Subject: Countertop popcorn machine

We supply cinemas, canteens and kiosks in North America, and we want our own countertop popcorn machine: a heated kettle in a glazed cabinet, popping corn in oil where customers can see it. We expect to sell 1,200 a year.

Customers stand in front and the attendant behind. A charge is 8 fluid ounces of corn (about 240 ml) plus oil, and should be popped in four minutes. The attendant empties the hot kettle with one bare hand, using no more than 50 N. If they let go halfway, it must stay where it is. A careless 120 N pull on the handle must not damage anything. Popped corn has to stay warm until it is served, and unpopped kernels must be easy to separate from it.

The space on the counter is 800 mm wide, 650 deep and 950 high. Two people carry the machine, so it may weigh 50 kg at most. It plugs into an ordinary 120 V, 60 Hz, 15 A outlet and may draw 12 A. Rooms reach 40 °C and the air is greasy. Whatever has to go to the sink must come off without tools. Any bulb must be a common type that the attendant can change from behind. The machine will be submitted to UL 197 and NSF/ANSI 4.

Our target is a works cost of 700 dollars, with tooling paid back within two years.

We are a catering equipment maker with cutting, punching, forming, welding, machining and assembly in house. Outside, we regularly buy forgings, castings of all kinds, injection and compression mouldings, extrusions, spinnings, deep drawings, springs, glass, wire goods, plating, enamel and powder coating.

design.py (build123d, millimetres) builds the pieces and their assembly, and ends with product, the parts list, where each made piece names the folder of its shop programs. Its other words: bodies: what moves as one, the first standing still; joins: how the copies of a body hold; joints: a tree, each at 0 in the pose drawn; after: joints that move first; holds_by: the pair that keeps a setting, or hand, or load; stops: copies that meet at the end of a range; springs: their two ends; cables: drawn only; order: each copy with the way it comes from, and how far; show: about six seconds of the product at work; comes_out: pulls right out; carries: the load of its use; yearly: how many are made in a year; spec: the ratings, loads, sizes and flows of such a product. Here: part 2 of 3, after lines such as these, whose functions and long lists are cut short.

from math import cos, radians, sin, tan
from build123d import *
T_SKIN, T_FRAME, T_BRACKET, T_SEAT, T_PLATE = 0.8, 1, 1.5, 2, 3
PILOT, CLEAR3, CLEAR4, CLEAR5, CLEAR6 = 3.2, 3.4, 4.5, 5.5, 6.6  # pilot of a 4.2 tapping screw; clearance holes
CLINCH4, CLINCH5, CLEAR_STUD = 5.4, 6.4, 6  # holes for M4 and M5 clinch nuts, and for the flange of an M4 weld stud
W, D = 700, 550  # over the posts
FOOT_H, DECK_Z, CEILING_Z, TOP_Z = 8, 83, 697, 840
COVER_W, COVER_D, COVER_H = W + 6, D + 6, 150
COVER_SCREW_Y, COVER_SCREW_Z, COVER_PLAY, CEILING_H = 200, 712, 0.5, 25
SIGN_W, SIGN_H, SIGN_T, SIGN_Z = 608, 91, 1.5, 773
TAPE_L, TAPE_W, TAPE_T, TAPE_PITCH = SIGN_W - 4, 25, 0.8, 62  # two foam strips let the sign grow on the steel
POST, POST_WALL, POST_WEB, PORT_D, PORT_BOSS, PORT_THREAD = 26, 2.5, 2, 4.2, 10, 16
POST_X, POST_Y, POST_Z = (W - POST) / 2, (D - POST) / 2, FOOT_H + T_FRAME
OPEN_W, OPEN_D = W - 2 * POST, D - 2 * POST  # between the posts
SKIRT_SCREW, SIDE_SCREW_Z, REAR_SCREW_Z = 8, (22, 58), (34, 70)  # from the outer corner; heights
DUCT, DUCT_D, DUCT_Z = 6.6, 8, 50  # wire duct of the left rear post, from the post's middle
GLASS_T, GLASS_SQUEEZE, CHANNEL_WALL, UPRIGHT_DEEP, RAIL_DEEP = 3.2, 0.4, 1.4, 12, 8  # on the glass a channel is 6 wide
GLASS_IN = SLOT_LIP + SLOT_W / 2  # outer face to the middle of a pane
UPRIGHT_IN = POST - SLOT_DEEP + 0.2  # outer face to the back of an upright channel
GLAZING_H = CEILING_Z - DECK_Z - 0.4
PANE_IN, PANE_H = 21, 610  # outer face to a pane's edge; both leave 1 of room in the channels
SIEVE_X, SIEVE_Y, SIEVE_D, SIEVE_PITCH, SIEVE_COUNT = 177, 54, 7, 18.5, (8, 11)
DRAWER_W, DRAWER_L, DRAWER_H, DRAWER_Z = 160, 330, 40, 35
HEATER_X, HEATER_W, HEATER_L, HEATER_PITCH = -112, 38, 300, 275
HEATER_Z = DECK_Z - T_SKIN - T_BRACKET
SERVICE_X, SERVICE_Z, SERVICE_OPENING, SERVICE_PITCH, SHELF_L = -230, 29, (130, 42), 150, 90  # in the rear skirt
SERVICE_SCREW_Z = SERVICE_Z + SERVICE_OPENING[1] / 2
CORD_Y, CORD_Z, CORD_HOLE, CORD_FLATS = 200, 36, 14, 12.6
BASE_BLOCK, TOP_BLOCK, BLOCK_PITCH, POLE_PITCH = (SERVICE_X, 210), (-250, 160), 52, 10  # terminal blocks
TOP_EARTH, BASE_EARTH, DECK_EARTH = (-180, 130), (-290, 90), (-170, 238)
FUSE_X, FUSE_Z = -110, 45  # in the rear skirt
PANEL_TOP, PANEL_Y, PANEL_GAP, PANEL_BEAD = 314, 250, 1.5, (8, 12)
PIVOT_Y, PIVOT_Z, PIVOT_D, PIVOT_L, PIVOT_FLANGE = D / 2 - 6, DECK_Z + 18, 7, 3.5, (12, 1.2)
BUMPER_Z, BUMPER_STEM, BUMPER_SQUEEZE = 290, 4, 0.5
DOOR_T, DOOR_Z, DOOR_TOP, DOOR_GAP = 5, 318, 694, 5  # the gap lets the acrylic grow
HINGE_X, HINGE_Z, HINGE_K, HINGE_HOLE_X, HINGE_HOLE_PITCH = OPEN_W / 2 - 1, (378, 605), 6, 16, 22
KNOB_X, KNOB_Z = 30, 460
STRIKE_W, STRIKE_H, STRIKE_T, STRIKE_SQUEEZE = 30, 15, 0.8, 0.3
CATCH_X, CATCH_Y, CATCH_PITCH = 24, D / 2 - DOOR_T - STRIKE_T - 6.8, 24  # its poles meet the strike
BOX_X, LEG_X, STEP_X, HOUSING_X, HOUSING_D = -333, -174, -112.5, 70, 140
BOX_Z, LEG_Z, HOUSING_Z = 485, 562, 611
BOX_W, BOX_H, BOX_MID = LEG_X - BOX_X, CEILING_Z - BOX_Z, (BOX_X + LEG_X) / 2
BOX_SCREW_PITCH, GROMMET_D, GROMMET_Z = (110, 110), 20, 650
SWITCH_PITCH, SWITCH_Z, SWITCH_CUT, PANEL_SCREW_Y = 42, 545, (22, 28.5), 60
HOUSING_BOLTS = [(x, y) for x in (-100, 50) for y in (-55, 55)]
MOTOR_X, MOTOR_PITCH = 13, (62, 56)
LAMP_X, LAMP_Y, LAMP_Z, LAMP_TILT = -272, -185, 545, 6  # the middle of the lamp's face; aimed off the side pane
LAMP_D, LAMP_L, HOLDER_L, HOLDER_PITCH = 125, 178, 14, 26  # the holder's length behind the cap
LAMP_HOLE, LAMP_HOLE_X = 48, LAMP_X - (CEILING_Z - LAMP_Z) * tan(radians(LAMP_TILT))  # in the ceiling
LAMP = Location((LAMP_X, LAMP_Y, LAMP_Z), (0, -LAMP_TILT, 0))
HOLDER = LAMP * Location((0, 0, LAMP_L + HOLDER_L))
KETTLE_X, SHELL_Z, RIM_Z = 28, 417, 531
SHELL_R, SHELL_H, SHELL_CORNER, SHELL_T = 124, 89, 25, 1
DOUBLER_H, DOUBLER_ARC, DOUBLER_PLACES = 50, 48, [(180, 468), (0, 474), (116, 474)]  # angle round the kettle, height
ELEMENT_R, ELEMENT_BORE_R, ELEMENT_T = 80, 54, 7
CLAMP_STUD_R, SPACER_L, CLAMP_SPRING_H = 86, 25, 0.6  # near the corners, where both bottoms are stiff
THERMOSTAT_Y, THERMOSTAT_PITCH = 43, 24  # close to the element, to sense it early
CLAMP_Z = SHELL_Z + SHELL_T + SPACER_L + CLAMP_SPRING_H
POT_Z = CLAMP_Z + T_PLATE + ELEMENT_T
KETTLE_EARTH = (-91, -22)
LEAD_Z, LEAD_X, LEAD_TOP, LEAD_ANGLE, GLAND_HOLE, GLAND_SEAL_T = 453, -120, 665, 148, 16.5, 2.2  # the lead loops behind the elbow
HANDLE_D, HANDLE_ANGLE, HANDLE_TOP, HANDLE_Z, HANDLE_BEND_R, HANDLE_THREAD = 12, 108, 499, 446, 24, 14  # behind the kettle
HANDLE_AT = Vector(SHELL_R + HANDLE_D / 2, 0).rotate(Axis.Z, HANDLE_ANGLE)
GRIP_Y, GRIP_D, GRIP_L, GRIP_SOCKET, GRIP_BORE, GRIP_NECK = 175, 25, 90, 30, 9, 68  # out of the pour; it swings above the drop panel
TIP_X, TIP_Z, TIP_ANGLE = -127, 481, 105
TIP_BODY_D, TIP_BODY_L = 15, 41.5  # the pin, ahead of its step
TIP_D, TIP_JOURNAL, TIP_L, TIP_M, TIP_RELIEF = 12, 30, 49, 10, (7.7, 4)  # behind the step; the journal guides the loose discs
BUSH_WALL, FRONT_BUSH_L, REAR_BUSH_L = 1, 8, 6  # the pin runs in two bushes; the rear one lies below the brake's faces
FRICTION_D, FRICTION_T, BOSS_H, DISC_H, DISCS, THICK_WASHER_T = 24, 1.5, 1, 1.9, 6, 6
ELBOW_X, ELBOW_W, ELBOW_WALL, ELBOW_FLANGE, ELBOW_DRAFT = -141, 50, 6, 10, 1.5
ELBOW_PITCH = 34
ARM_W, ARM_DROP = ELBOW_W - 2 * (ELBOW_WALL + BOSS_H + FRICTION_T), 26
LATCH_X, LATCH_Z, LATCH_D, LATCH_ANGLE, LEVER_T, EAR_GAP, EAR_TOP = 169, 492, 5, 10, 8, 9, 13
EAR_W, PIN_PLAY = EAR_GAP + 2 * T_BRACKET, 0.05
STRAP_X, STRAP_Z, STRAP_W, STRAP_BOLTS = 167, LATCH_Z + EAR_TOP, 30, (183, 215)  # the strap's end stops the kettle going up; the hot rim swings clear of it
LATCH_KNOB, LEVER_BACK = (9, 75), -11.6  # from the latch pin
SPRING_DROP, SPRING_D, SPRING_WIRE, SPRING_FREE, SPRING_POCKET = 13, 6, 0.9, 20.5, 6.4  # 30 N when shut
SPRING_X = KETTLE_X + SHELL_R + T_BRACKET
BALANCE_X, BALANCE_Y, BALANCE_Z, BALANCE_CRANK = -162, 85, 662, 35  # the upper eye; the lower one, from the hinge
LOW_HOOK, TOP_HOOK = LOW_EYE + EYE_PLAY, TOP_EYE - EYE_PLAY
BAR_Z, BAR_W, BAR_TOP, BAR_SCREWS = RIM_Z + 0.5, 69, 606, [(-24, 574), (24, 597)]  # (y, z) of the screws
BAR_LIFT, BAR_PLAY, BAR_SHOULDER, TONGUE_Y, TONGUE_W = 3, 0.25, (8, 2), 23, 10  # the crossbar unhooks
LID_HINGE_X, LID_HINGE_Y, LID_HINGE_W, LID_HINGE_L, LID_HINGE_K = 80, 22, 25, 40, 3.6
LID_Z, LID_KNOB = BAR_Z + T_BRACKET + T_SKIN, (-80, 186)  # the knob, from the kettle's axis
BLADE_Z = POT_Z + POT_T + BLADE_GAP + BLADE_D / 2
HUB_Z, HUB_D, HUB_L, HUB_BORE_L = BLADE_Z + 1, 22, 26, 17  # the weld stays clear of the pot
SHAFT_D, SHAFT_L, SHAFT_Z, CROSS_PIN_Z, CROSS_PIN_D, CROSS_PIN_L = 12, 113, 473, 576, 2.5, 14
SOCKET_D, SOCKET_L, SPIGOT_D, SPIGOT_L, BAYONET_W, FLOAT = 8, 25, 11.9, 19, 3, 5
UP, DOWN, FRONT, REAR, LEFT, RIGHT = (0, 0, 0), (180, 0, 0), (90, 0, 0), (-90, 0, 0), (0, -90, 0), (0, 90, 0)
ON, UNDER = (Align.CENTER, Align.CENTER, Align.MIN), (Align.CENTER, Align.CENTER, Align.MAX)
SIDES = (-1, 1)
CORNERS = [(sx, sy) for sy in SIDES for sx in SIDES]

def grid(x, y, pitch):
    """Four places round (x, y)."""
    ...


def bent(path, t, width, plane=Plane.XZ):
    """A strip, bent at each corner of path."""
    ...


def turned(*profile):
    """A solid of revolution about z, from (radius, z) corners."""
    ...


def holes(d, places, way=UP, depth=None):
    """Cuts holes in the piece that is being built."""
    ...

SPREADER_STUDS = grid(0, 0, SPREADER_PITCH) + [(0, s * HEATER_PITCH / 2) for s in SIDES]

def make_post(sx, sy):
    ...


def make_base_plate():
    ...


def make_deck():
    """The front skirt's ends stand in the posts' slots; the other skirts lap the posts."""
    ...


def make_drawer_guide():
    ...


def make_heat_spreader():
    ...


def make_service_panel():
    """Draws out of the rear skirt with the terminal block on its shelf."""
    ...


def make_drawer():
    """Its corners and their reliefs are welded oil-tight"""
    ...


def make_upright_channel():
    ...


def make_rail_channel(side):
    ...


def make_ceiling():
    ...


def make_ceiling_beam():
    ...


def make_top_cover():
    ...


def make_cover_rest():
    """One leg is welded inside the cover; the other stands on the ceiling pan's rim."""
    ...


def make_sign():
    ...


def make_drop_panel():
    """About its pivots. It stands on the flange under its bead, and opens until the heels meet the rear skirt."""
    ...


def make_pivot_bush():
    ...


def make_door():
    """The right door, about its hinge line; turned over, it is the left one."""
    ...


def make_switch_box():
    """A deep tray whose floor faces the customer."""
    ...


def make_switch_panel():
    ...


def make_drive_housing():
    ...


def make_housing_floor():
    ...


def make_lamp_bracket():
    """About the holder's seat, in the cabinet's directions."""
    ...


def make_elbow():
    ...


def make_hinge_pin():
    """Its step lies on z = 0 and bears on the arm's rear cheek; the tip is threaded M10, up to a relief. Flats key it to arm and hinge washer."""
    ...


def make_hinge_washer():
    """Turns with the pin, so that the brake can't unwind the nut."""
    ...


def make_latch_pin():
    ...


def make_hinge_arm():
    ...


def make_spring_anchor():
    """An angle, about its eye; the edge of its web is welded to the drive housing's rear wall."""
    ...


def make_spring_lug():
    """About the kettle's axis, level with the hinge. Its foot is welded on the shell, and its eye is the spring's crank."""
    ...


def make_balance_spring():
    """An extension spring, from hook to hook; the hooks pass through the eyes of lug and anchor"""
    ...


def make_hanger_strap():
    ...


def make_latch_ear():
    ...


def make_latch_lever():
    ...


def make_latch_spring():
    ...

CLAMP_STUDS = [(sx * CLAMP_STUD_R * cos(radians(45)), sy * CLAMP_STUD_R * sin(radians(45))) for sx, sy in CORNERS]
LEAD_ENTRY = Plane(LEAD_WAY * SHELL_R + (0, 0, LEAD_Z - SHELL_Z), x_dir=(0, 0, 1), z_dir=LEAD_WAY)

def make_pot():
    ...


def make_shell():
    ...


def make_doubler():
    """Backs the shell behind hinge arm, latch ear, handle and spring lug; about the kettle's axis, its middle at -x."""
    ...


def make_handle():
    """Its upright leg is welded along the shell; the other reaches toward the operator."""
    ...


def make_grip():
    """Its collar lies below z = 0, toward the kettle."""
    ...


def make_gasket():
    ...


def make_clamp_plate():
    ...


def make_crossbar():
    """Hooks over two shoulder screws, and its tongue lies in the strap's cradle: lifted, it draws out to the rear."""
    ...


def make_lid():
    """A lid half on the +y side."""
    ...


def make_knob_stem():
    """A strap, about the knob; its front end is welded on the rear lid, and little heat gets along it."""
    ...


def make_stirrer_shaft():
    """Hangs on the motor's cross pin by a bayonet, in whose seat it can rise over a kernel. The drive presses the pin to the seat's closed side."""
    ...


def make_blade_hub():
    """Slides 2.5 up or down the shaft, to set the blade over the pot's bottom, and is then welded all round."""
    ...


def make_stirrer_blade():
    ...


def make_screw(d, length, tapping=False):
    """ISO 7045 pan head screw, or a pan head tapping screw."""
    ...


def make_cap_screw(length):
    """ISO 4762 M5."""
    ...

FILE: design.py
def make_shoulder_screw():
    """Slotted, M5; the shoulder stands on z = 0."""
    d, length = BAR_SHOULDER
    with BuildPart() as screw:
        add(turned((0, -6), (2.5, -6), (2.5, 0), (d / 2, 0), (d / 2, length), (6, length), (6, length + 3), (0, length + 3)))
        fillet(edges().sort_by(Axis.Z)[-1], 2)
        with Locations((0, 0, length + 3)):
            Box(12, 1.2, 3, mode=Mode.SUBTRACT)
    return screw.part

def make_hexagon(flats, h, bore):
    """A spacer, weld nut or gland nut."""
    with BuildPart() as hexagon:
        with BuildSketch():
            RegularPolygon(flats / 2, 6, major_radius=False)
            Circle(bore / 2, mode=Mode.SUBTRACT)
        extrude(amount=h)
    return hexagon.part


def make_gland():
    """M16 x 1.5, with its seal and dome nut"""
    with BuildPart() as gland:
        add(turned((4.5, -8), (8, -8), (8, 0), (8.6, 0), (8.6, 16), (6, 21), (4.5, 21)))
        add(make_hexagon(20, 5, 9))
        with Locations((0, 0, 6)):
            add(make_hexagon(18, 7.5, 9))
    return gland.part


def make_latch_knob():
    return turned((0, -7), (2.5, -7), (2.5, 0), (6, 0), (7, 1), (7, 38), (5, 40), (0, 40))


NUTS = {3: (5.5, 2.4), 4: (7, 3.2), 5: (8, 4.7), 6: (10, 5.2), 10: (16, 8.4)}  # across flats, height


def make_nut(d, dome=False, lock=False):
    """ISO 4032 nut, DIN 1587 dome nut or ISO 10511 lock nut."""
    flats, h = NUTS[d]
    with BuildPart() as nut:
        with BuildSketch():
            RegularPolygon(flats / 2, 6, major_radius=False)
        extrude(amount=0.8 * d if dome else h)
        if dome or lock:
            Cylinder(0.475 * flats, 2 * d if dome else h + max(0.3 * d, 1.8), align=ON)
            fillet(edges().sort_by(Axis.Z)[-1], (0.45 if dome else 0.07) * flats)
        Hole(d / 2, 1.2 * d if dome else None)
    return nut.part


def make_flange_nut():
    """M4, without its teeth"""
    with BuildPart() as nut:
        add(make_hexagon(7, 4.6, 4))
        add(turned((2, 0), (5, 0), (5, 0.8), (3.5, 1.5), (2, 1.5)))
    return nut.part


def make_washer(bore, outside, t):
    return turned((bore / 2, 0), (outside / 2, 0), (outside / 2, t), (bore / 2, t))


def make_bush(bore, length):
    """Wrapped bush, about its middle, with lead-ins at both ends; without its butt joint"""
    with BuildPart() as bush:
        Cylinder(bore / 2 + BUSH_WALL, length)
        Hole(bore / 2)
        chamfer(edges().filter_by(GeomType.CIRCLE), 0.3)
    return bush.part


def make_disc_spring(bore, outside, t, h):
    """DIN 2093, pressed to its fitted height h."""
    return turned((outside / 2, 0), (outside / 2, t), (bore / 2, h), (bore / 2, h - t))


def make_clinch_stud():
    return turned((0, 0), (2, 0), (2, 9.5), (1.5, 10), (0, 10))


def make_clinch_nut(d, shank, body):
    return turned((d / 2, -0.9), (shank / 2, -0.9), (shank / 2, 0), (body / 2, 0), (body / 2, 2), (d / 2, 2))


def make_weld_stud(d, length):
    """ISO 13918 PT."""
    return turned((0, 0), (d / 2 + 0.75, 0), (d / 2 + 0.75, 1), (d / 2, 1), (d / 2, length), (0, length))


def make_clip(groove, outside):
    """DIN 6799."""
    with BuildPart() as clip:
        add(make_washer(groove, outside, 0.7))
        Box(outside, 0.85 * groove, 2, align=(Align.MIN, Align.CENTER, Align.CENTER), mode=Mode.SUBTRACT)
    return clip.part


def make_foot():
    return turned((2.65, 0), (12.5, 0), (11, -FOOT_H), (5.5, -FOOT_H), (5.5, -3), (2.65, -3))


def make_bumper():
    r, top = BUMPER_STEM / 2, PANEL_GAP + BUMPER_SQUEEZE
    return turned((0, top), (1.5, top), (4, 0.8), (4, 0), (r, 0), (r, -POST_WEB), (r + 0.6, -POST_WEB), (1.2, -POST_WEB - 3), (0, -POST_WEB - 3))


def make_pane(side):
    with BuildPart() as pane:
        Box(side - 2 * PANE_IN, GLASS_T, PANE_H, align=ON)
    return pane.part


def make_knob():
    """DIN 319 ball knob 20, M5."""
    with BuildPart() as knob:
        with Locations((0, 0, 8)):
            Sphere(10)
        split(bisect_by=Plane.XY)
        Hole(2.5, 8)
    return knob.part


def make_leaf(length, width, t, k, knuckles, moving, drilled=False):
    """One leaf of a hinge that lies open on z = 0, its pin along x; the moving leaf lies at +y."""
    side, pitch = (1 if moving else -1), length / knuckles
    with BuildPart() as leaf:
        with Locations((0, side * (width + k + 0.4) / 4, 0)):
            Box(length, (width - k - 0.4) / 2, t, align=ON)
        with GridLocations(2 * pitch, 0, (knuckles + 1) // 2 - moving, 1):
            with Locations((0, side * k / 2, 0)):
                Box(pitch - 0.2, k, t, align=ON)
            with Locations((0, 0, k / 2)):
                Cylinder(k / 2, pitch - 0.2, rotation=RIGHT)
        with Locations((0, 0, k / 2)):  # the pin is tight in the fixed leaf
            Cylinder(k / 2 - t + 0.03 * moving, length, rotation=RIGHT, mode=Mode.SUBTRACT if moving else Mode.ADD)
        if drilled:
            holes(CLEAR4, [(s * HINGE_HOLE_PITCH / 2, side * HINGE_HOLE_X) for s in SIDES])
    return leaf.part


def make_catch():
    with BuildPart() as catch:
        Box(32, 12, 3, align=ON)
        with Locations((0, -0.4, 0)):
            Box(15, 12.8, 13, align=ON)
        with BuildSketch(), GridLocations(CATCH_PITCH, 0, 2, 1):
            SlotOverall(6, 3.5, rotation=90)
        extrude(amount=3, mode=Mode.SUBTRACT)
    return catch.part


def make_strike():
    """A spring clip astride the door's top edge. The magnet pulls on its flat leg; the other grips, and is flared to push on."""
    t, y, top = STRIKE_T, (DOOR_T + STRIKE_T) / 2, 1.5 * STRIKE_T
    path = [(-y, -STRIKE_H), (-y, top), (y + 0.5, top), (y - STRIKE_SQUEEZE, 3 - STRIKE_H), (y + 1, -STRIKE_H)]
    return bent(path, t, STRIKE_W, Plane.YZ)


def make_sign_tape():
    with BuildPart() as strip:
        Box(TAPE_L, TAPE_W, TAPE_T, align=ON)
    return strip.part


def make_lamp():
    """R40 reflector bulb with an E26 cap; its face lies on z = 0."""
    r = LAMP_D / 2
    with BuildPart() as lamp:
        with BuildSketch(Plane.XZ):
            with BuildLine():
                Spline((0, 0), (42, 7), (r, 29), tangents=((1, 0), (0, 1)))
                Spline((r, 29), (52, 53), (27, 96), (19, 120), tangents=((0, 1), (0, 1)))
                Polyline((19, 120), (19, LAMP_L - 38), (13, LAMP_L - 27), (13, LAMP_L - 5), (5, LAMP_L), (0, LAMP_L), (0, 0))
            make_face()
        revolve(axis=Axis.Z)
    return lamp.part


def make_lamp_holder():
    """E26 porcelain holder; its seat lies on z = 0."""
    with BuildPart() as holder:
        Cylinder(20, HOLDER_L + 26, align=UNDER)
        holes(26, [(0, 0, -HOLDER_L - 26)], depth=26)
        holes(4, [(0, s * HOLDER_PITCH / 2) for s in SIDES], depth=8)
    return holder.part


def make_gearmotor():
    """Shaded-pole gearmotor, about its output shaft."""
    x = MOTOR_X - KETTLE_X
    with BuildPart() as motor:
        with BuildSketch():
            with Locations((x, 0)):
                RectangleRounded(78, 72, 8)
        extrude(amount=20)
        with Locations((x - 6, 0, 20)):
            Cylinder(12, 42, align=ON)  # rotor and bearings
            with Locations((0, 0, 12)):
                Box(61, 61, 20, align=ON)  # stack
            with Locations((-20, 0, 4)):
                Box(24, 34, 36, align=ON)  # coil
            with Locations((0, 0, 42)):
                Cylinder(5, 12, align=ON)
                with Locations((0, 0, 8)), PolarLocations(17, 4):
                    Box(28, 14, 1, rotation=(25, 0, 0))  # fan
        holes(4, grid(x, 0, MOTOR_PITCH), depth=10)
        Hole(SOCKET_D / 2, 16)
    return motor.part


def make_motor_shaft():
    z = CROSS_PIN_Z - HOUSING_Z - T_SEAT
    with BuildPart() as shaft:
        with Locations((0, 0, 15.9)):
            Cylinder(SOCKET_D / 2 - 0.02, 24 - z, align=UNDER)
        holes(CROSS_PIN_D, [(0, 0, z)], RIGHT)
    return shaft.part


def make_element():
    with BuildPart() as element:
        add(make_washer(2 * ELEMENT_BORE_R, 2 * ELEMENT_R, ELEMENT_T))
        with Locations(*[(-67, s * 12, ELEMENT_T) for s in SIDES]):
            Cylinder(4.5, 6, align=ON)
            Cylinder(2, 14, align=ON)
    return element.part


def make_thermostat():
    """Half-inch disc thermostat; its sensing face lies on z = 0."""
    with BuildPart() as thermostat:
        Cylinder(8, 13, align=ON)
        with BuildSketch(Plane.XY.offset(1.2)):
            SlotCenterToCenter(THERMOSTAT_PITCH, 8)
        extrude(amount=0.8)
        with GridLocations(0, 12, 1, 2):
            Box(6.3, 0.8, 22, align=ON)  # push-on tabs
        holes(CLEAR3, [(s * THERMOSTAT_PITCH / 2, 0) for s in SIDES])
    return thermostat.part


def make_deck_heater():
    with BuildPart() as heater:
        Box(HEATER_W, HEATER_L, 1.5, align=ON)
        Box(HEATER_W, HEATER_L - 50, 6, align=ON)
        with Locations(*[(s * 9, 110, 6) for s in SIDES]):
            Cylinder(2.5, 10, align=ON)
        holes(CLEAR4, [(0, s * HEATER_PITCH / 2) for s in SIDES])
    return heater.part

def make_switch():
    """Rocker switch 31 x 25 for a cut-out 28.5 x 22; the panel's face is z = 0."""
    w, h = SWITCH_CUT
    with BuildPart() as switch:
        Box(25, 31, 2.2, align=ON)
        Box(w - 0.3, h - 0.3, 17, align=UNDER)
        with BuildSketch(Plane.YZ):  # snap wedges
            Polygon((h / 2 - 0.2, -T_FRAME), (h / 2 - 0.2, -11), (h / 2 + 0.55, -T_FRAME - 0.8), align=None)
            mirror(about=Plane.YZ)
        extrude(amount=5, both=True)
        with Locations((0, 0, -5.6)):
            Box(w - 1.7, h - 2.3, 10, align=ON, mode=Mode.SUBTRACT)
        holes(1.3, [(0, 0, 1.1)], RIGHT, w / 2 - 0.4)
        with Locations((0, 0, -17), (0, 10, -17)):
            Box(6.3, 0.8, 9, align=UNDER)
    return switch.part


def make_rocker():
    with BuildPart() as rocker:
        with BuildSketch(Plane.YZ):
            Polygon((0, 1.4), (-12, 3.2), (-12, -2), (12, -2), (12, 3.2), align=None)
        extrude(amount=10, both=True)
        Cylinder(0.6, SWITCH_CUT[0] - 0.9, rotation=RIGHT)
    return rocker.part


def make_terminal_block():
    with BuildPart() as block:
        Box(BLOCK_PITCH + 10, 19, 3, align=ON)
        with GridLocations(POLE_PITCH, 0, 4, 1):
            Box(POLE_PITCH - 1, 19, 15.5, align=ON)
            holes(3.5, [(0, 0, 6)], FRONT)
        holes(CLEAR4, [(s * BLOCK_PITCH / 2, 0) for s in SIDES])
    return block.part


def make_fuse_holder():
    """The 6.3 x 32 fuse comes out with the cap, from outside; the panel's face is z = 0."""
    r = CORD_HOLE / 2 - 0.1
    with BuildPart() as holder:
        add(turned((0, 0), (r, 0), (r, -1), (r + 0.6, -1), (r - 0.8, -11), (5, -11), (5, -34), (0, -34)))
        Box(20, CORD_FLATS - 0.2, 80, mode=Mode.INTERSECT)
        add(turned((0, 12), (6.5, 12), (6.5, 3), (9, 3), (9, 0), (0, 0)))
        with Locations((0, 0, -34), (0, 5, -26)):
            Box(4.8, 0.8, 9, align=UNDER)  # supply tab at the end, load tab at the side
    return holder.part

def make_ring_terminal(d):
    with BuildPart() as ring:
        Cylinder(d + 0.25, 0.8, align=ON)
        Box(10, 4, 0.8, align=(Align.MIN, Align.CENTER, Align.MIN))
        with Locations((13, 0, 2)):
            Box(8, 4, 4)
        Hole(d / 2 + 0.15)
    return ring.part


def make_grommet(hole, bore, t):
    r, b = hole / 2, bore / 2
    return turned((b, 2), (r + 2, 2), (r + 2, 0), (r, 0), (r, -t), (r + 1.2, -t), (r, -t - 2), (b, -t - 2))


def make_snap_bush(hole, t):
    r, bore = hole / 2 - 0.05, hole / 2 - 0.8
    with BuildPart() as bush:
        add(turned((bore, 1.2), (r + 1, 1.2), (r + 1, 0), (r, 0), (r, -t - 0.1), (r + 0.35, -t - 0.1), (r - 0.3, -t - 2.5), (bore, -t - 2.5)))
        with PolarLocations(0, 2, angular_range=180):
            Box(2 * hole, 1, 2 * t + 6, align=UNDER, mode=Mode.SUBTRACT)
    return bush.part


def make_strain_relief():
    r = CORD_HOLE / 2 - 0.1
    with BuildPart() as bush:
        add(turned((4, 0), (r, 0), (r, -1), (r + 0.6, -1), (r - 0.8, -10.8), (4, -10.8)))
        Box(20, CORD_FLATS - 0.2, 30, mode=Mode.INTERSECT)
        add(make_washer(8, 17, 7.2))
    return bush.part


def make_plug():
    """NEMA 5-15P, lying on the floor; the cord leaves at -x."""
    with BuildPart() as plug:
        with BuildSketch(Plane.YZ):
            RectangleRounded(27, 26, 8)
        extrude(amount=-26)
        Cylinder(6, 46, rotation=LEFT, align=ON)
        with Locations(*[(8.75, 5.2, s * 6.35) for s in SIDES]):
            Box(17.5, 6.35, 1.5)
        with Locations((0, -6.7, 0)):
            Cylinder(2.4, 20.6, rotation=RIGHT, align=ON)
    return plug.part


def kettle(x, y, z, way=UP):
    """A place measured from the kettle's axis."""
    return Location((KETTLE_X + x, y, z), way)


def glazing(x, z, way=UP):
    """A place on the front pane, and the same on the left and right ones; x counts from the pane's end if it isn't 0."""
    return [Location(at, (0, 0, turn)) * Location((x * (side / 2 - UPRIGHT_IN), 0, z), way) for at, turn, side in
            (((0, GLASS_IN - D / 2), 0, W), ((GLASS_IN - W / 2, 0), 90, D), ((W / 2 - GLASS_IN, 0), 90, D))]


BEAM_TOP = CEILING_Z + T_FRAME + T_BRACKET
DOOR_HINGES = [Location((s * HINGE_X, D / 2, z), (-90, 0, 90 * s)) for s in SIDES for z in HINGE_Z]
HINGE_HOLES = [(s * HINGE_X, s * HINGE_HOLE_X, z + a * HINGE_HOLE_PITCH / 2) for s in SIDES for z in HINGE_Z for a in SIDES]
LID_HINGES = [kettle(sx * LID_HINGE_X, sy * LID_HINGE_Y, BAR_Z + T_BRACKET, (0, 0, 90 - 90 * sy)) for sx, sy in CORNERS]
SWITCHES = [Location((BOX_MID + i * SWITCH_PITCH, HOUSING_D / 2, SWITCH_Z), REAR) for i in (-1, 0, 1)]
PANEL_SCREWS = [*[Location((BOX_MID + s * BOX_SCREW_PITCH[0] / 2, PANEL_SCREW_Y, BOX_Z), DOWN) for s in SIDES],
                Location((BOX_MID, PANEL_SCREW_Y, CEILING_Z))]
THERMOSTAT_STUDS = grid(0, 0, (THERMOSTAT_PITCH, 2 * THERMOSTAT_Y))
BLOCKS = [(*BASE_BLOCK, SERVICE_Z + T_FRAME), (*TOP_BLOCK, CEILING_Z + T_FRAME)]
BLOCK_STUDS = [(x + s * BLOCK_PITCH / 2, y, z) for x, y, z in BLOCKS for s in SIDES]
EARTHS = [Location((*TOP_EARTH, CEILING_Z + T_FRAME), (0, 0, 180)), Location((*BASE_EARTH, POST_Z), (0, 0, 90)),
          Location((*DECK_EARTH, DECK_Z - T_SKIN - 1 - NUTS[4][1]), (180, 0, 90))]  # on the sheet's face, or on a nut over the weld stud's flange
COVER_SCREWS = [Location((sx * COVER_W / 2, sy * COVER_SCREW_Y, COVER_SCREW_Z), (0, 90 * sx, 0)) for sx, sy in CORNERS]
FUSE, BRAKE = Location((FUSE_X, D / 2 + T_SKIN, FUSE_Z), REAR), Location((TIP_X, ELBOW_W / 2 + BOSS_H + FRICTION_T, TIP_Z), REAR)
STACK_END = BRAKE * Location((0, 0, T_PLATE + DISCS * DISC_H))
BALANCE = Plane(LOW_HOOK, x_dir=(0, 1, 0), z_dir=TOP_HOOK - LOW_HOOK).location
SPREADER_SEATS = [Location((HEATER_X + x, y, HEATER_Z - 1.5 * (x == 0)), DOWN) for x, y in SPREADER_STUDS]  # two hold the heater too
SERVICE_SCREWS = [Location((SERVICE_X + s * SERVICE_PITCH / 2, D / 2, SERVICE_SCREW_Z), REAR) for s in SIDES]
GLANDS = [Location((LEAD_X, HOUSING_D / 2, LEAD_TOP), REAR), kettle(0, 0, SHELL_Z) * LEAD_ENTRY.location]
GRIP = kettle(HANDLE_AT.X, GRIP_Y, HANDLE_Z, REAR)
DRAWER_Y, PLUG = D / 2 + T_SKIN - DRAWER_L / 2, (-220, 330, 13)

if __name__ == "__main__":
    tapping, m5x10, nut4, nut5, dome5 = make_screw(4.2, 9.5, True), make_screw(5, 10), make_nut(4), make_nut(5), make_nut(5, True)
    m4x8, clinch4, clinch5 = make_screw(4, 8), make_clinch_nut(4, CLINCH4, 7.9), make_clinch_nut(5, CLINCH5, 8.7)
    foot, knob, door, doubler, clinch_stud = make_foot(), make_knob(), make_door(), make_doubler(), make_clinch_stud()
    upright, front_rail, side_rail, side_pane = make_upright_channel(), make_rail_channel(W), make_rail_channel(D), make_pane(D)
    post_leaf, door_leaf = [make_leaf(40, 50, T_BRACKET, HINGE_K, 3, moving, True) for moving in (0, 1)]
    bar_leaf, lid_leaf = [make_leaf(LID_HINGE_L, LID_HINGE_W, T_SKIN, LID_HINGE_K, 3, moving) for moving in (0, 1)]
    rails = glazing(0, DECK_Z) + glazing(0, DECK_Z + GLAZING_H, DOWN)
    panes, mid = glazing(0, DECK_Z + CHANNEL_WALL), DECK_Z + GLAZING_H / 2
    assembly = Compound(children=[
        Location((0, 0, FOOT_H)) * make_base_plate(),  # Base plate-1
        Location((-POST_X, -POST_Y, POST_Z)) * make_post(-1, -1),  # Left front post-1
        Location((POST_X, -POST_Y, POST_Z)) * make_post(1, -1),  # Right front post-1
        Location((-POST_X, POST_Y, POST_Z)) * make_post(-1, 1),  # Left rear post-1
        Location((POST_X, POST_Y, POST_Z)) * make_post(1, 1),  # Right rear post-1
        *[Location((sx * POST_X, sy * POST_Y, FOOT_H)) * foot for sx, sy in CORNERS],  # Foot
        *[Location((sx * POST_X, sy * POST_Y, FOOT_H - 3), DOWN) * make_screw(5, 16) for sx, sy in CORNERS],  # Foot screw
        Location((0, 0, DECK_Z)) * make_deck(),  # Deck-1
        *[Location((sx * (W / 2 + T_SKIN), sy * (D / 2 - SKIRT_SCREW), z), (0, 90 * sx, 0)) * tapping for sx, sy in CORNERS for z in SIDE_SCREW_Z],  # Side screw
        *[Location((s * (W / 2 - SKIRT_SCREW), D / 2 + T_SKIN, z), REAR) * tapping for s in SIDES for z in REAR_SCREW_Z],  # Rear screw
        Location((SIEVE_X, DRAWER_Y, DRAWER_Z)) * make_drawer_guide(),  # Drawer guide-1
        Location((SIEVE_X, DRAWER_Y, DRAWER_Z)) * make_drawer(),  # Drawer-1
        *[Location((x, y, DECK_Z - T_SKIN), DOWN) * make_weld_stud(4, 10) for x, y in [*[(HEATER_X + x, y) for x, y in SPREADER_STUDS], DECK_EARTH]],  # Deck stud
        Location((HEATER_X, 0, HEATER_Z)) * make_heat_spreader(),  # Heat spreader-1
        Location((HEATER_X, 0, HEATER_Z), (0, 180, 0)) * make_deck_heater(),  # Deck heater-1
        *[place * make_flange_nut() for place in SPREADER_SEATS],  # Spreader nut
        Location((SERVICE_X, D / 2 + T_SKIN, SERVICE_Z)) * make_service_panel(),  # Service panel-1
        *[place * Location((0, 0, 0), DOWN) * make_hexagon(9, 3.5, 4) for place in SERVICE_SCREWS],  # Service nut
        *[place * Location((0, 0, T_SKIN + T_FRAME)) * m4x8 for place in SERVICE_SCREWS],  # Service screw
        *[place * upright for place in glazing(-1, mid, RIGHT) + glazing(1, mid, LEFT)],  # Upright channel
        *[place * front_rail for place in rails[0::3]],  # Front channel
        *[place * side_rail for place in rails[1::3] + rails[2::3]],  # Side channel
        panes[0] * make_pane(W),  # Front pane-1
        *[place * side_pane for place in panes[1:]],  # Side pane
        Location((0, 0, CEILING_Z)) * make_ceiling(),  # Ceiling-1
        Location((0, 0, CEILING_Z + T_FRAME)) * make_ceiling_beam(),  # Ceiling beam-1
        *[Location((sx * POST_X, sy * POST_Y, CEILING_Z + T_FRAME)) * make_cap_screw(12) for sx, sy in CORNERS],  # Ceiling screw
        Location((0, 0, TOP_Z)) * make_top_cover(),  # Top cover-1
        *[Location((sx * (COVER_W / 2 - T_SKIN), sy * COVER_SCREW_Y, CEILING_Z + CEILING_H), (0, 0, 90 + 90 * sx)) * make_cover_rest() for sx, sy in CORNERS],  # Cover rest
        *[place * Location((0, 0, -T_SKIN - COVER_PLAY - T_FRAME), DOWN) * clinch4 for place in COVER_SCREWS],  # Cover nut
        *[place * m4x8 for place in COVER_SCREWS],  # Cover screw
        *[Location((0, -COVER_D / 2, SIGN_Z + s * TAPE_PITCH / 2), FRONT) * make_sign_tape() for s in SIDES],  # Sign tape
        Location((0, -COVER_D / 2 - TAPE_T, SIGN_Z), FRONT) * make_sign(),  # Sign-1
        Location((0, PIVOT_Y, PIVOT_Z)) * make_drop_panel(),  # Drop panel-1
        *[Location((s * OPEN_W / 2, PIVOT_Y, PIVOT_Z), (0, -90 * s, 0)) * make_pivot_bush() for s in SIDES],  # Pivot bush
        *[Location((s * (OPEN_W / 2 - PIVOT_L), PIVOT_Y, PIVOT_Z), (0, -90 * s, 0)) * tapping for s in SIDES],  # Pivot screw
        *[Location((s * OPEN_W / 2, PIVOT_Y, BUMPER_Z), (0, -90 * s, 0)) * make_bumper() for s in SIDES],  # Panel bumper
        *[Location((s * HINGE_X, (D - DOOR_T) / 2, 0), (0, 0, 90 - 90 * s)) * door for s in SIDES],  # Door
        *[place * post_leaf for place in DOOR_HINGES],  # Post leaf
        *[place * door_leaf for place in DOOR_HINGES],  # Door leaf
        *[Location((x + a, D / 2 + T_BRACKET, z), REAR) * tapping for x, a, z in HINGE_HOLES],  # Hinge screw
        *[Location((x - a, D / 2 + T_BRACKET, z), REAR) * make_screw(4, 14) for x, a, z in HINGE_HOLES],  # Door screw
        *[Location((x - a, D / 2 - DOOR_T, z), FRONT) * make_washer(4.3, 9, 0.8) for x, a, z in HINGE_HOLES],  # Door washer
        *[Location((x - a, D / 2 - DOOR_T - 0.8, z), FRONT) * make_nut(4, lock=True) for x, a, z in HINGE_HOLES],  # Door nut
        *[Location((s * KNOB_X, D / 2, KNOB_Z), REAR) * knob for s in SIDES],  # Door knob
        *[Location((s * KNOB_X, D / 2 - DOOR_T, KNOB_Z), FRONT) * make_screw(5, 12) for s in SIDES],  # Door knob screw
        *[Location((s * CATCH_X, CATCH_Y, CEILING_Z), DOWN) * make_catch() for s in SIDES],  # Magnetic catch
        *[Location((a * CATCH_X + b * CATCH_PITCH / 2, CATCH_Y, CEILING_Z - 3), DOWN) * make_screw(2.9, 9.5, True) for a, b in CORNERS],  # Catch screw
        *[Location((s * CATCH_X, (D - DOOR_T) / 2, DOOR_TOP)) * make_strike() for s in SIDES],  # Strike
        Location((BOX_MID, 0, CEILING_Z)) * make_switch_box(),  # Switch box-1
        *[Location((x, y, CEILING_Z - T_FRAME), DOWN) * clinch4 for x, y in grid(BOX_MID, 0, BOX_SCREW_PITCH)],  # Box nut
        *[Location((x, y, BEAM_TOP)) * m4x8 for x, y in grid(BOX_MID, 0, BOX_SCREW_PITCH)],  # Box screw
        Location((BOX_MID, HOUSING_D / 2, CEILING_Z)) * make_switch_panel(),  # Switch panel-1
        *[place * Location((0, 0, -2 * T_FRAME), DOWN) * clinch4 for place in PANEL_SCREWS],  # Panel nut
        *[place * Location((0, 0, z)) * m4x8 for place, z in zip(PANEL_SCREWS, (0, 0, BEAM_TOP - CEILING_Z))],  # Panel screw
        *[place * make_switch() for place in SWITCHES],  # Switch
        *[place * Location((0, 0, 1.1), (8, 0, 0)) * make_rocker() for place in SWITCHES],  # Rocker
        *[place * make_grommet(GROMMET_D, 15, T_FRAME) for place in (Location((BOX_MID, 0, CEILING_Z)), Location((LEG_X, 0, GROMMET_Z), RIGHT))],  # Box grommet
        Location((0, 0, CEILING_Z)) * make_drive_housing(),  # Drive housing-1
        Location((0, 0, HOUSING_Z)) * make_housing_floor(),  # Housing floor-1
        *[Location((x, y, CEILING_Z - T_BRACKET), DOWN) * clinch5 for x, y in HOUSING_BOLTS],  # Housing nut
        *[Location((x, y, BEAM_TOP)) * m5x10 for x, y in HOUSING_BOLTS],  # Housing screw
        kettle(0, 0, HOUSING_Z + T_SEAT) * make_gearmotor(),  # Gearmotor-1
        kettle(0, 0, HOUSING_Z + T_SEAT) * make_motor_shaft(),  # Motor shaft-1
        *[Location((x, y, HOUSING_Z), DOWN) * make_washer(4.1, 7.6, 0.9) for x, y in grid(MOTOR_X, 0, MOTOR_PITCH)],  # Motor washer
        *[Location((x, y, HOUSING_Z - 0.9), DOWN) * make_screw(4, 10) for x, y in grid(MOTOR_X, 0, MOTOR_PITCH)],  # Motor screw
        Location(HOLDER.position) * make_lamp_bracket(),  # Lamp bracket-1
        Location((LAMP_HOLE_X, LAMP_Y, CEILING_Z + T_FRAME)) * make_grommet(LAMP_HOLE, 39.5, T_FRAME),  # Lamp grommet-1
        HOLDER * make_lamp_holder(),  # Lamp holder-1
        *[HOLDER * Location((0, s * HOLDER_PITCH / 2, T_BRACKET)) * m4x8 for s in SIDES],  # Holder screw
        LAMP * make_lamp(),  # Lamp-1
        Location((TIP_X, 0, TIP_Z)) * make_elbow(),  # Elbow-1
        *[Location((ELBOW_X + s * ELBOW_PITCH / 2, 0, LEG_Z + T_SEAT)) * make_washer(6.1, 11.8, 1.6) for s in SIDES],  # Elbow washer
        *[Location((ELBOW_X + s * ELBOW_PITCH / 2, 0, LEG_Z + T_SEAT + 1.6)) * make_screw(6, 12) for s in SIDES],  # Elbow screw
        Location((TIP_X, (ELBOW_WALL - ELBOW_W) / 2, TIP_Z), FRONT) * make_bush(TIP_BODY_D, FRONT_BUSH_L),  # Front hinge bush-1

        Location((TIP_X, (ELBOW_W - ELBOW_WALL) / 2, TIP_Z), REAR) * make_bush(TIP_D, REAR_BUSH_L),  # Rear hinge bush-1
        Location((TIP_X, ARM_W / 2 - T_SEAT, TIP_Z), FRONT) * make_hinge_pin(),  # Hinge pin-1
        *[Location((TIP_X, y, TIP_Z), REAR) * make_washer(12.2, FRICTION_D, FRICTION_T) for y in (ARM_W / 2, ELBOW_W / 2 + BOSS_H)],  # Friction washer
        BRAKE * make_hinge_washer(),  # Hinge washer-1
        *[BRAKE * Location((0, 0, T_PLATE + (n + n % 2) * DISC_H), (180 * n, 0, 0)) * make_disc_spring(12.2, 25, 1.5, DISC_H) for n in range(DISCS)],  # Disc spring
        STACK_END * make_washer(13, 30, THICK_WASHER_T),  # Thick washer-1
        STACK_END * Location((0, 0, THICK_WASHER_T)) * make_washer(10.5, 20, 2),  # Nut washer-1
        STACK_END * Location((0, 0, THICK_WASHER_T + 2)) * make_nut(TIP_M, lock=True),  # Hinge nut-1
        Location((BALANCE_X, BALANCE_Y, BALANCE_Z)) * make_spring_anchor(),  # Spring anchor-1
        kettle(0, 0, TIP_Z) * make_spring_lug(),  # Spring lug-1

        BALANCE * make_balance_spring(),  # Balance spring-1
        Location((STRAP_X, 0, CEILING_Z)) * make_hanger_strap(),  # Hanger strap-1
        *[Location((x, 0, z)) * make_washer(6.4, 12, 1.6) for z in (BEAM_TOP, CEILING_Z - T_PLATE - 1.6) for x in STRAP_BOLTS],  # Strap washer
        *[Location((x, 0, BEAM_TOP + 1.6)) * make_screw(6, 20) for x in STRAP_BOLTS],  # Strap screw
        *[Location((x, 0, CEILING_Z - T_PLATE - 1.6), DOWN) * make_nut(6) for x in STRAP_BOLTS],  # Strap nut
        *[Location((x, 0, CEILING_Z - T_PLATE - 1.6 - NUTS[6][1]), DOWN) * make_nut(6, True) for x in STRAP_BOLTS],  # Strap cap nut
        kettle(0, 0, BAR_Z) * make_crossbar(),  # Crossbar-1
        *[Location((STEP_X - T_SEAT, y, z), LEFT) * clinch5 for y, z in BAR_SCREWS],  # Crossbar nut
        *[Location((STEP_X, y, z), RIGHT) * make_shoulder_screw() for y, z in BAR_SCREWS],  # Crossbar screw
        *[place * bar_leaf for place in LID_HINGES],  # Crossbar leaf
        *[place * lid_leaf for place in LID_HINGES],  # Lid leaf
        kettle(0, 0, LID_Z, (0, 0, 180)) * make_lid(),  # Front lid-1
        kettle(0, 0, LID_Z) * make_lid(),  # Rear lid-1
        kettle(*LID_KNOB, LID_Z + T_SKIN) * make_knob_stem(),  # Knob stem-1
        kettle(*LID_KNOB, LID_Z + T_SKIN + T_SEAT) * knob,  # Lid knob-1
        kettle(*LID_KNOB, LID_Z + T_SKIN, DOWN) * make_screw(5, 8),  # Lid knob screw-1
        kettle(0, 0, SHAFT_Z) * make_stirrer_shaft(),  # Stirrer shaft-1
        kettle(0, 0, HUB_Z) * make_blade_hub(),  # Blade hub-1
        kettle(0, 0, BLADE_Z) * make_stirrer_blade(),  # Stirrer blade-1
        kettle(0.5 - SOCKET_D / 2, 0, CROSS_PIN_Z, RIGHT) * make_washer(1.5, CROSS_PIN_D, CROSS_PIN_L),  # Cross pin-1
        kettle(0, 0, POT_Z) * make_pot(),  # Pot-1
        kettle(0, 0, POT_Z, DOWN) * make_element(),  # Heating element-1
        kettle(0, 0, CLAMP_Z) * make_clamp_plate(),  # Clamp plate-1
        *[kettle(x, y, POT_Z, DOWN) * make_weld_stud(6, 20) for x, y in CLAMP_STUDS],  # Clamp stud
        *[kettle(x, y, CLAMP_Z, DOWN) * make_disc_spring(6.2, 12.5, 0.5, CLAMP_SPRING_H) for x, y in CLAMP_STUDS],  # Clamp spring
        *[kettle(x, y, SHELL_Z + SHELL_T) * make_hexagon(10, SPACER_L, 6) for x, y in CLAMP_STUDS],  # Clamp nut
        kettle(0, -THERMOSTAT_Y, POT_Z, DOWN) * make_thermostat(),  # Thermostat-1
        kettle(0, THERMOSTAT_Y, POT_Z, DOWN) * make_thermostat(),  # Safety cut-out-1
        *[kettle(x, y, POT_Z, DOWN) * make_weld_stud(3, 6) for x, y in THERMOSTAT_STUDS],  # Sensor stud
        *[kettle(x, y, POT_Z - 2, DOWN) * make_nut(3) for x, y in THERMOSTAT_STUDS],  # Sensor nut
        kettle(0, 0, SHELL_Z) * make_shell(),  # Shell-1
        *[kettle(0, 0, z, (0, 0, angle - 180)) * doubler for angle, z in DOUBLER_PLACES],  # Doubler
        kettle(0, 0, SHELL_Z + SHELL_H) * make_gasket(),  # Gasket-1
        *[kettle(x, y, SHELL_Z, DOWN) * make_screw(6, 12) for x, y in CLAMP_STUDS],  # Shell screw
        *[place * Location((0, 0, GLAND_SEAL_T - 2.8)) * make_washer(16, 20, 3) for place in GLANDS],  # Gland seal
        *[place * Location((0, 0, GLAND_SEAL_T)) * make_gland() for place in GLANDS],  # Lead gland
        *[place * Location((0, 0, -t), DOWN) * make_hexagon(19, 2.8, 16) for place, t in zip(GLANDS, (T_BRACKET, SHELL_T + 0.37))],  # Gland nut
        kettle(*KETTLE_EARTH, SHELL_Z + SHELL_T) * make_ring_terminal(5),  # Kettle earth terminal-1
        kettle(*KETTLE_EARTH, SHELL_Z + SHELL_T + 0.8) * make_screw(5, 12),  # Kettle earth screw-1
        kettle(*KETTLE_EARTH, SHELL_Z, DOWN) * make_washer(5.3, 10, 0.6),  # Kettle earth washer-1
        kettle(*KETTLE_EARTH, SHELL_Z - 0.6, DOWN) * nut5,  # Kettle earth nut-1
        kettle(*KETTLE_EARTH, SHELL_Z - 0.6 - NUTS[5][1], DOWN) * dome5,  # Kettle earth cap nut-1
        Location((TIP_X, 0, TIP_Z)) * make_hinge_arm(),  # Hinge arm-1
        Location((LATCH_X, 0, LATCH_Z)) * make_latch_ear(),  # Latch ear-1
        Location((LATCH_X, 0, LATCH_Z)) * make_latch_lever(),  # Latch lever-1
        Location((LATCH_X, -EAR_W / 2, LATCH_Z), FRONT) * make_latch_pin(),  # Latch pin-1
        Location((LATCH_X, EAR_W / 2 + 0.325, LATCH_Z), (-90, 0, 180)) * make_clip(4, 9),  # Latch clip-1
        Location((SPRING_X, 0, LATCH_Z - SPRING_DROP), RIGHT) * make_latch_spring(),  # Latch spring-1
        Location((LATCH_X + LATCH_KNOB[0], LEVER_T / 2, LATCH_Z + LATCH_KNOB[1]), REAR) * make_latch_knob(),  # Latch knob-1
        kettle(HANDLE_AT.X, HANDLE_AT.Y, HANDLE_Z) * make_handle(),  # Handle-1
        GRIP * make_grip(),  # Grip-1
        GRIP * Location((0, 0, GRIP_NECK)) * make_washer(5.1, 8.8, 1.6),  # Grip washer-1
        GRIP * Location((0, 0, GRIP_NECK + 1.6)) * make_cap_screw(50),  # Grip screw-1
        *[Location(place) * make_terminal_block() for place in BLOCKS],  # Terminal block
        *[Location((x, y, z - T_FRAME)) * clinch_stud for x, y, z in BLOCK_STUDS],  # Block stud
        *[Location((x, y, z + 3)) * nut4 for x, y, z in BLOCK_STUDS],  # Block nut
        *[place * Location((0, 0, -T_FRAME)) * clinch_stud for place in EARTHS[:2]],  # Earth stud
        EARTHS[2] * Location((0, 0, -NUTS[4][1])) * nut4,  # Earth seat nut-1
        *[place * make_ring_terminal(4) for place in EARTHS],  # Earth terminal
        *[place * Location((0, 0, 0.8)) * make_washer(4.3, 8, 0.5) for place in EARTHS],  # Earth washer
        *[place * Location((0, 0, 1.3)) * nut4 for place in EARTHS],  # Earth nut
        FUSE * make_fuse_holder(),  # Fuse holder-1
        Location((-OPEN_W / 2, POST_Y - DUCT, DUCT_Z), RIGHT) * make_snap_bush(DUCT_D, POST_WEB),  # Post bush-1
        Location((DUCT - POST_X, POST_Y - DUCT, CEILING_Z + T_FRAME)) * make_snap_bush(DUCT_D, T_FRAME),  # Ceiling bush-1
        Location((-W / 2 - T_SKIN, CORD_Y, CORD_Z), LEFT) * make_strain_relief(),  # Strain relief-1
        Location(PLUG) * make_plug(),  # Plug-1
    ])


def made(*names, material="stainless steel 304", finish="stainless steel"):
    return {name: {"folder": name.lower().replace(" ", "_"), "material": material, "finish": finish} for name in names}


def bought(what, *names, material="stainless steel 304", finish="stainless steel", **more):
    return {name: {"bought": what, "material": material, "finish": finish, **more} for name in names}


def thread(male, d, pitch, start, end):
    return {"male": male, "d": d, "pitch": pitch, "from": list(start), "to": list(end)}


def stud(d, pitch, length, name, metal="aluminium 5052-H32"):
    return bought(f"weld stud M{d} x {length}, ISO 13918 PT, {metal.split()[0]}", name, material=metal, finish=metal.rsplit(" ", 1)[0],
                  threads=[thread(True, d, pitch, (0, 0, 1), (0, 0, length))])


def copies(name, last, first=1):
    return [f"{name}-{i}" for i in range(first, last + 1)]


def put(way, travel, *names):
    return {"put": [name if name[0] == "@" or name[-1].isdigit() else name + "-1" for name in names], "from": way, "travel": travel}


def group(name, first, *steps):
    return {"group": name, "steps": [{"put": [first]}, *steps]}


def wire(colour, *points, d=2.5):
    """A wire through points; a fourth word names the body, if it isn't the frame."""
    sheath = "braid" if "kettle" in points[-1] else "rubber"
    at = [Vector(p[:3]) for p in points]
    legs = [(b - a).normalized() for a, b in zip(at, at[1:])]
    ways = [legs[0], *[(a + b).normalized() for a, b in zip(legs, legs[1:])], legs[-1]]
    return {"d": d, "finish": f"{colour} {sheath}", "through": [[p[3] if len(p) > 3 else "frame", list(p[:3]), list(w)] for p, w in zip(points, ways)]}


ABOVE, BELOW, AHEAD, BEHIND, LEFTWARD, RIGHTWARD = [0, 0, 1], [0, 0, -1], [0, -1, 0], [0, 1, 0], [-1, 0, 0], [1, 0, 0]
LAMP_AXIS = [-sin(radians(LAMP_TILT)), 0, cos(radians(LAMP_TILT))]
POSTS = ["Left front post", "Right front post", "Left rear post", "Right rear post"]
GLAZED = {"Front pane-1": ["Upright channel-1", "Upright channel-4", "Front channel-1", "Front channel-2"],
          "Side pane-1": ["Upright channel-2", "Upright channel-5", "Side channel-1", "Side channel-2"],
          "Side pane-2": ["Upright channel-3", "Upright channel-6", "Side channel-3", "Side channel-4"]}
BUSH_STRIP = "mild steel strip with sintered bronze and PTFE lining"
POT_STUDS = copies("Clamp stud", 4) + copies("Sensor stud", 4)
SPOT_WELDED = {"Deck": ["Drawer guide-1", *copies("Service nut", 2)], "Ceiling": ["Ceiling beam-1", "Lamp bracket-1"],
               "Top cover": copies("Cover rest", 4), "Shell": copies("Doubler", 3), "Crossbar": copies("Crossbar leaf", 4),
               "Front lid": copies("Lid leaf", 2), "Rear lid": [*copies("Lid leaf", 4, 3), "Knob stem-1"]}
CLINCHED = {"Base plate": ["Earth stud-2"], "Service panel": copies("Block stud", 2),
            "Ceiling": ["Earth stud-1", *copies("Block stud", 4, 3), *copies("Cover nut", 4)],
            "Switch box": copies("Box nut", 4), "Switch panel": copies("Panel nut", 3),
            "Drive housing": copies("Housing nut", 4), "Housing floor": copies("Crossbar nut", 2)}


def door_copies(i):
    return [f"Door-{i}", f"Door knob-{i}", f"Door knob screw-{i}", f"Strike-{i}", *copies("Door leaf", 2 * i, 2 * i - 1),
            *[copy for name in ("Door screw", "Door washer", "Door nut") for copy in copies(name, 4 * i, 4 * i - 3)]]


def earthing(i, way):
    return [put(way, 60, f"Earth {part}-{i}") for part in ("terminal", "washer", "nut")]


def gland(i, way, inside):
    return [put(way, 40, f"Gland seal-{i}"), put(way, 40, f"Lead gland-{i}"), {"put": [f"Gland nut-{i}"], "path": inside}]


def pole(block, i, side):
    """Into pole i (live, neutral, earth, warming live) of a terminal block, from the front (-1) or the rear (1)."""
    x, y, z = BLOCKS[block]
    return [(x + (i - 1.5) * POLE_PITCH, y + side * out, z + 6) for out in (28, 6)]


def tab(switch, load):
    """Onto a switch's supply or load tab."""
    return [(BOX_MID + (switch - 1) * SWITCH_PITCH, HOUSING_D / 2 - out, SWITCH_Z - 10 * load) for out in (45, 25)]


def riser(i):
    """From the base, up the left rear post to the header."""
    (a, b), x, y = [1.25 * s for s in CORNERS[i]], DUCT - POST_X, POST_Y - DUCT
    return [(x + 35, y + b, DUCT_Z - a), (x + 10, y + b, DUCT_Z - a), (x + 3, y + b, DUCT_Z - a),
            *[(x + a, y + b, z) for z in (DUCT_Z + 4, DUCT_Z + 9, 70, 680, CEILING_Z + 4, CEILING_Z + 12)],
            (x + 30, y - 30, CEILING_Z + 25 + 3 * i)]


def drop(i):
    """From the header, over the beam and down into the switch box."""
    x, y = BOX_MID + 4.5 * cos(radians(60 * i)), 4.5 * sin(radians(60 * i))
    return [(x + 3 * i, 85, 735), (x, y + 8, 722), (x, y, 700), (x, y, 680)]


def across(i):
    """From the switch box into the drive housing."""
    return [(LEG_X + dx, 4.5 * cos(radians(72 * i)), GROMMET_Z + 4.5 * sin(radians(72 * i))) for dx in (-20, 8)]


def lead():
    """The kettle's lead: from gland to gland in a free loop behind the balance spring, which the kettle's swing only bends a little."""
    return [*along(GLANDS[0], (0, 0, -12), (0, 0, 26)), (ELBOW_X - 15, 160, 555),
            *[(*point, "kettle") for point in along(GLANDS[1], (-5, 16, 54), (0, 0, 23), (0, 0, -12))]]


def core(i):
    """From the switch box, through the lead and down to the shell's bottom."""
    return [*across(i + 2), (LEAD_X + 4 * (i - 1), 25, LEAD_TOP), *lead(), in_kettle(-88, 53 - 3 * i, 440), in_kettle(-72, 40 - 3 * i, 426)]


def in_kettle(x, y, z):
    return KETTLE_X + x, y, z, "kettle"


def along(place, *points):
    return [tuple((place * Location(point)).position) for point in points]


def earth(i):
    """Into the barrel of a cabinet earth terminal."""
    return along(EARTHS[i], (34, 0, 6), (26, 0, 2.5), (16, 0, 2))


def under_pot(x, y):
    """Onto a terminal under the pot."""
    return [in_kettle(x, y, z) for z in (POT_Z - 26, POT_Z - 20)]


BLACK, WHITE, GREEN, RED = "black", "white", "green", "red"  # live, neutral, earth, switched live
CORD_END = (-W / 2 + 25, CORD_Y, CORD_Z)

# 16 AWG appliance wire, 300 V, in the cabinet of silicone for 180 C; in the base it has slack to draw the service panel out
WIRING = [
    wire(BLACK, (PLUG[0] - 45, *PLUG[1:]), (-330, 320, 5), (-450, 222, 4), (-525, 198, 4), (-600, 232, 4), (-690, 260, 4), (-690, 215, 4),
         (-595, 205, 4), (-520, 163, 4), (-440, 186, 6), (-375, CORD_Y, CORD_Z - 2), (-W / 2, CORD_Y, CORD_Z), CORD_END, d=8),
    # the live core passes the fuse first
    wire(BLACK, CORD_END, (-300, 150, 56), (-170, 160, 58), *along(FUSE, (-10, 0, -65), (0, 0, -52), (0, 0, -42))),
    wire(BLACK, *along(FUSE, (0, 5.5, -34), (0, 9, -45)), (-140, 150, 34), (-225, 125, 30), *pole(0, 0, -1)),
    *[wire(colour, CORD_END, (-300, 160, 32 + 3 * i), (-265, 120 - 4 * i, 26), *pole(0, i, -1)) for i, colour in ((1, WHITE), (2, GREEN))],
    *[wire(colour, *pole(0, i, 1)[::-1], (SERVICE_X - 10, 225, 52 + 3 * i), (-260, 170, 52 + 3 * i), (-280, 225, 52 + 3 * i), *riser(i), *pole(1, i, 1)) for i, colour in enumerate((BLACK, WHITE, GREEN, RED))],
    # ceiling, base plate and deck each have an earth stud
    *[wire(GREEN, *pole(block, 2, -1)[::-1], via, *earth(i)) for i, (block, via) in
      enumerate(((1, (-232, 122, 706)), (0, (-250, 140, 22)), (0, (-190, 140, 50))))],
    # supply to the three switches
    wire(BLACK, *pole(1, 0, -1)[::-1], *drop(0), *tab(0, 0)), *[wire(BLACK, *tab(i, 0)[::-1], *tab(i + 1, 0)) for i in (0, 1)],
    # lamp and deck heater
    wire(RED, *tab(0, 1)[::-1], *drop(1)[::-1], *pole(1, 3, -1)),
    *[wire(colour, *pole(1, i, -1)[::-1], (-290 - 2 * i, 80, 738), (-290 - 2 * i, -100, 750),
           *along(HOLDER, (3 * (i - 2), 0, 20), (3 * (i - 2), 0, 0))) for i, colour in ((1, WHITE), (3, RED))],
    *[wire(colour, *pole(0, i, -1)[::-1], (-190, 112 + 2 * i, 30),
           *[(HEATER_X + 9 * (2 - i) + dx, 110, HEATER_Z - dz) for dx, dz in ((-20, 34), (0, 24), (0, 15))]) for i, colour in ((1, WHITE), (3, RED))],
    # motor
    wire(RED, *tab(1, 1)[::-1], *across(0), (-60, 8, 660), (-25, 8, 660)),
    wire(WHITE, *pole(1, 1, -1)[::-1], *drop(2), *across(1), (-60, -8, 660), (-25, -8, 660)),
    # kettle: a three-core lead in stainless armour, then through cut-out, thermostat and element in series
    # its cores and the links are nickel-plated TGGT wire (PTFE and glass braid, 250 C) on nickel flag terminals; the silicone sheath ends at the gland
    wire("stainless steel", *lead(), d=9),
    wire(RED, *tab(2, 1)[::-1], *core(0), in_kettle(-14, 46, 424), *under_pot(0, THERMOSTAT_Y + 6)),
    wire(RED, *under_pot(0, THERMOSTAT_Y - 6)[::-1], in_kettle(0, 0, 424), *under_pot(0, 6 - THERMOSTAT_Y)),
    wire(RED, *under_pot(0, -THERMOSTAT_Y - 6)[::-1], in_kettle(-35, -32, 424), *under_pot(-67, -12)),
    wire(WHITE, *pole(1, 1, -1)[::-1], *drop(3), *core(1), in_kettle(-67, 22, 423), *under_pot(-67, 12)),
    wire(GREEN, *pole(1, 2, -1)[::-1], *drop(4), *core(2), in_kettle(-54, 0, 422),
         *[in_kettle(KETTLE_EARTH[0] + x, KETTLE_EARTH[1] + y, SHELL_Z + 3.5) for x, y in ((31, 5), (25, 0), (16, 0))]),
]

product = {
    "name": "Countertop popcorn machine",
    "yearly": 1200,
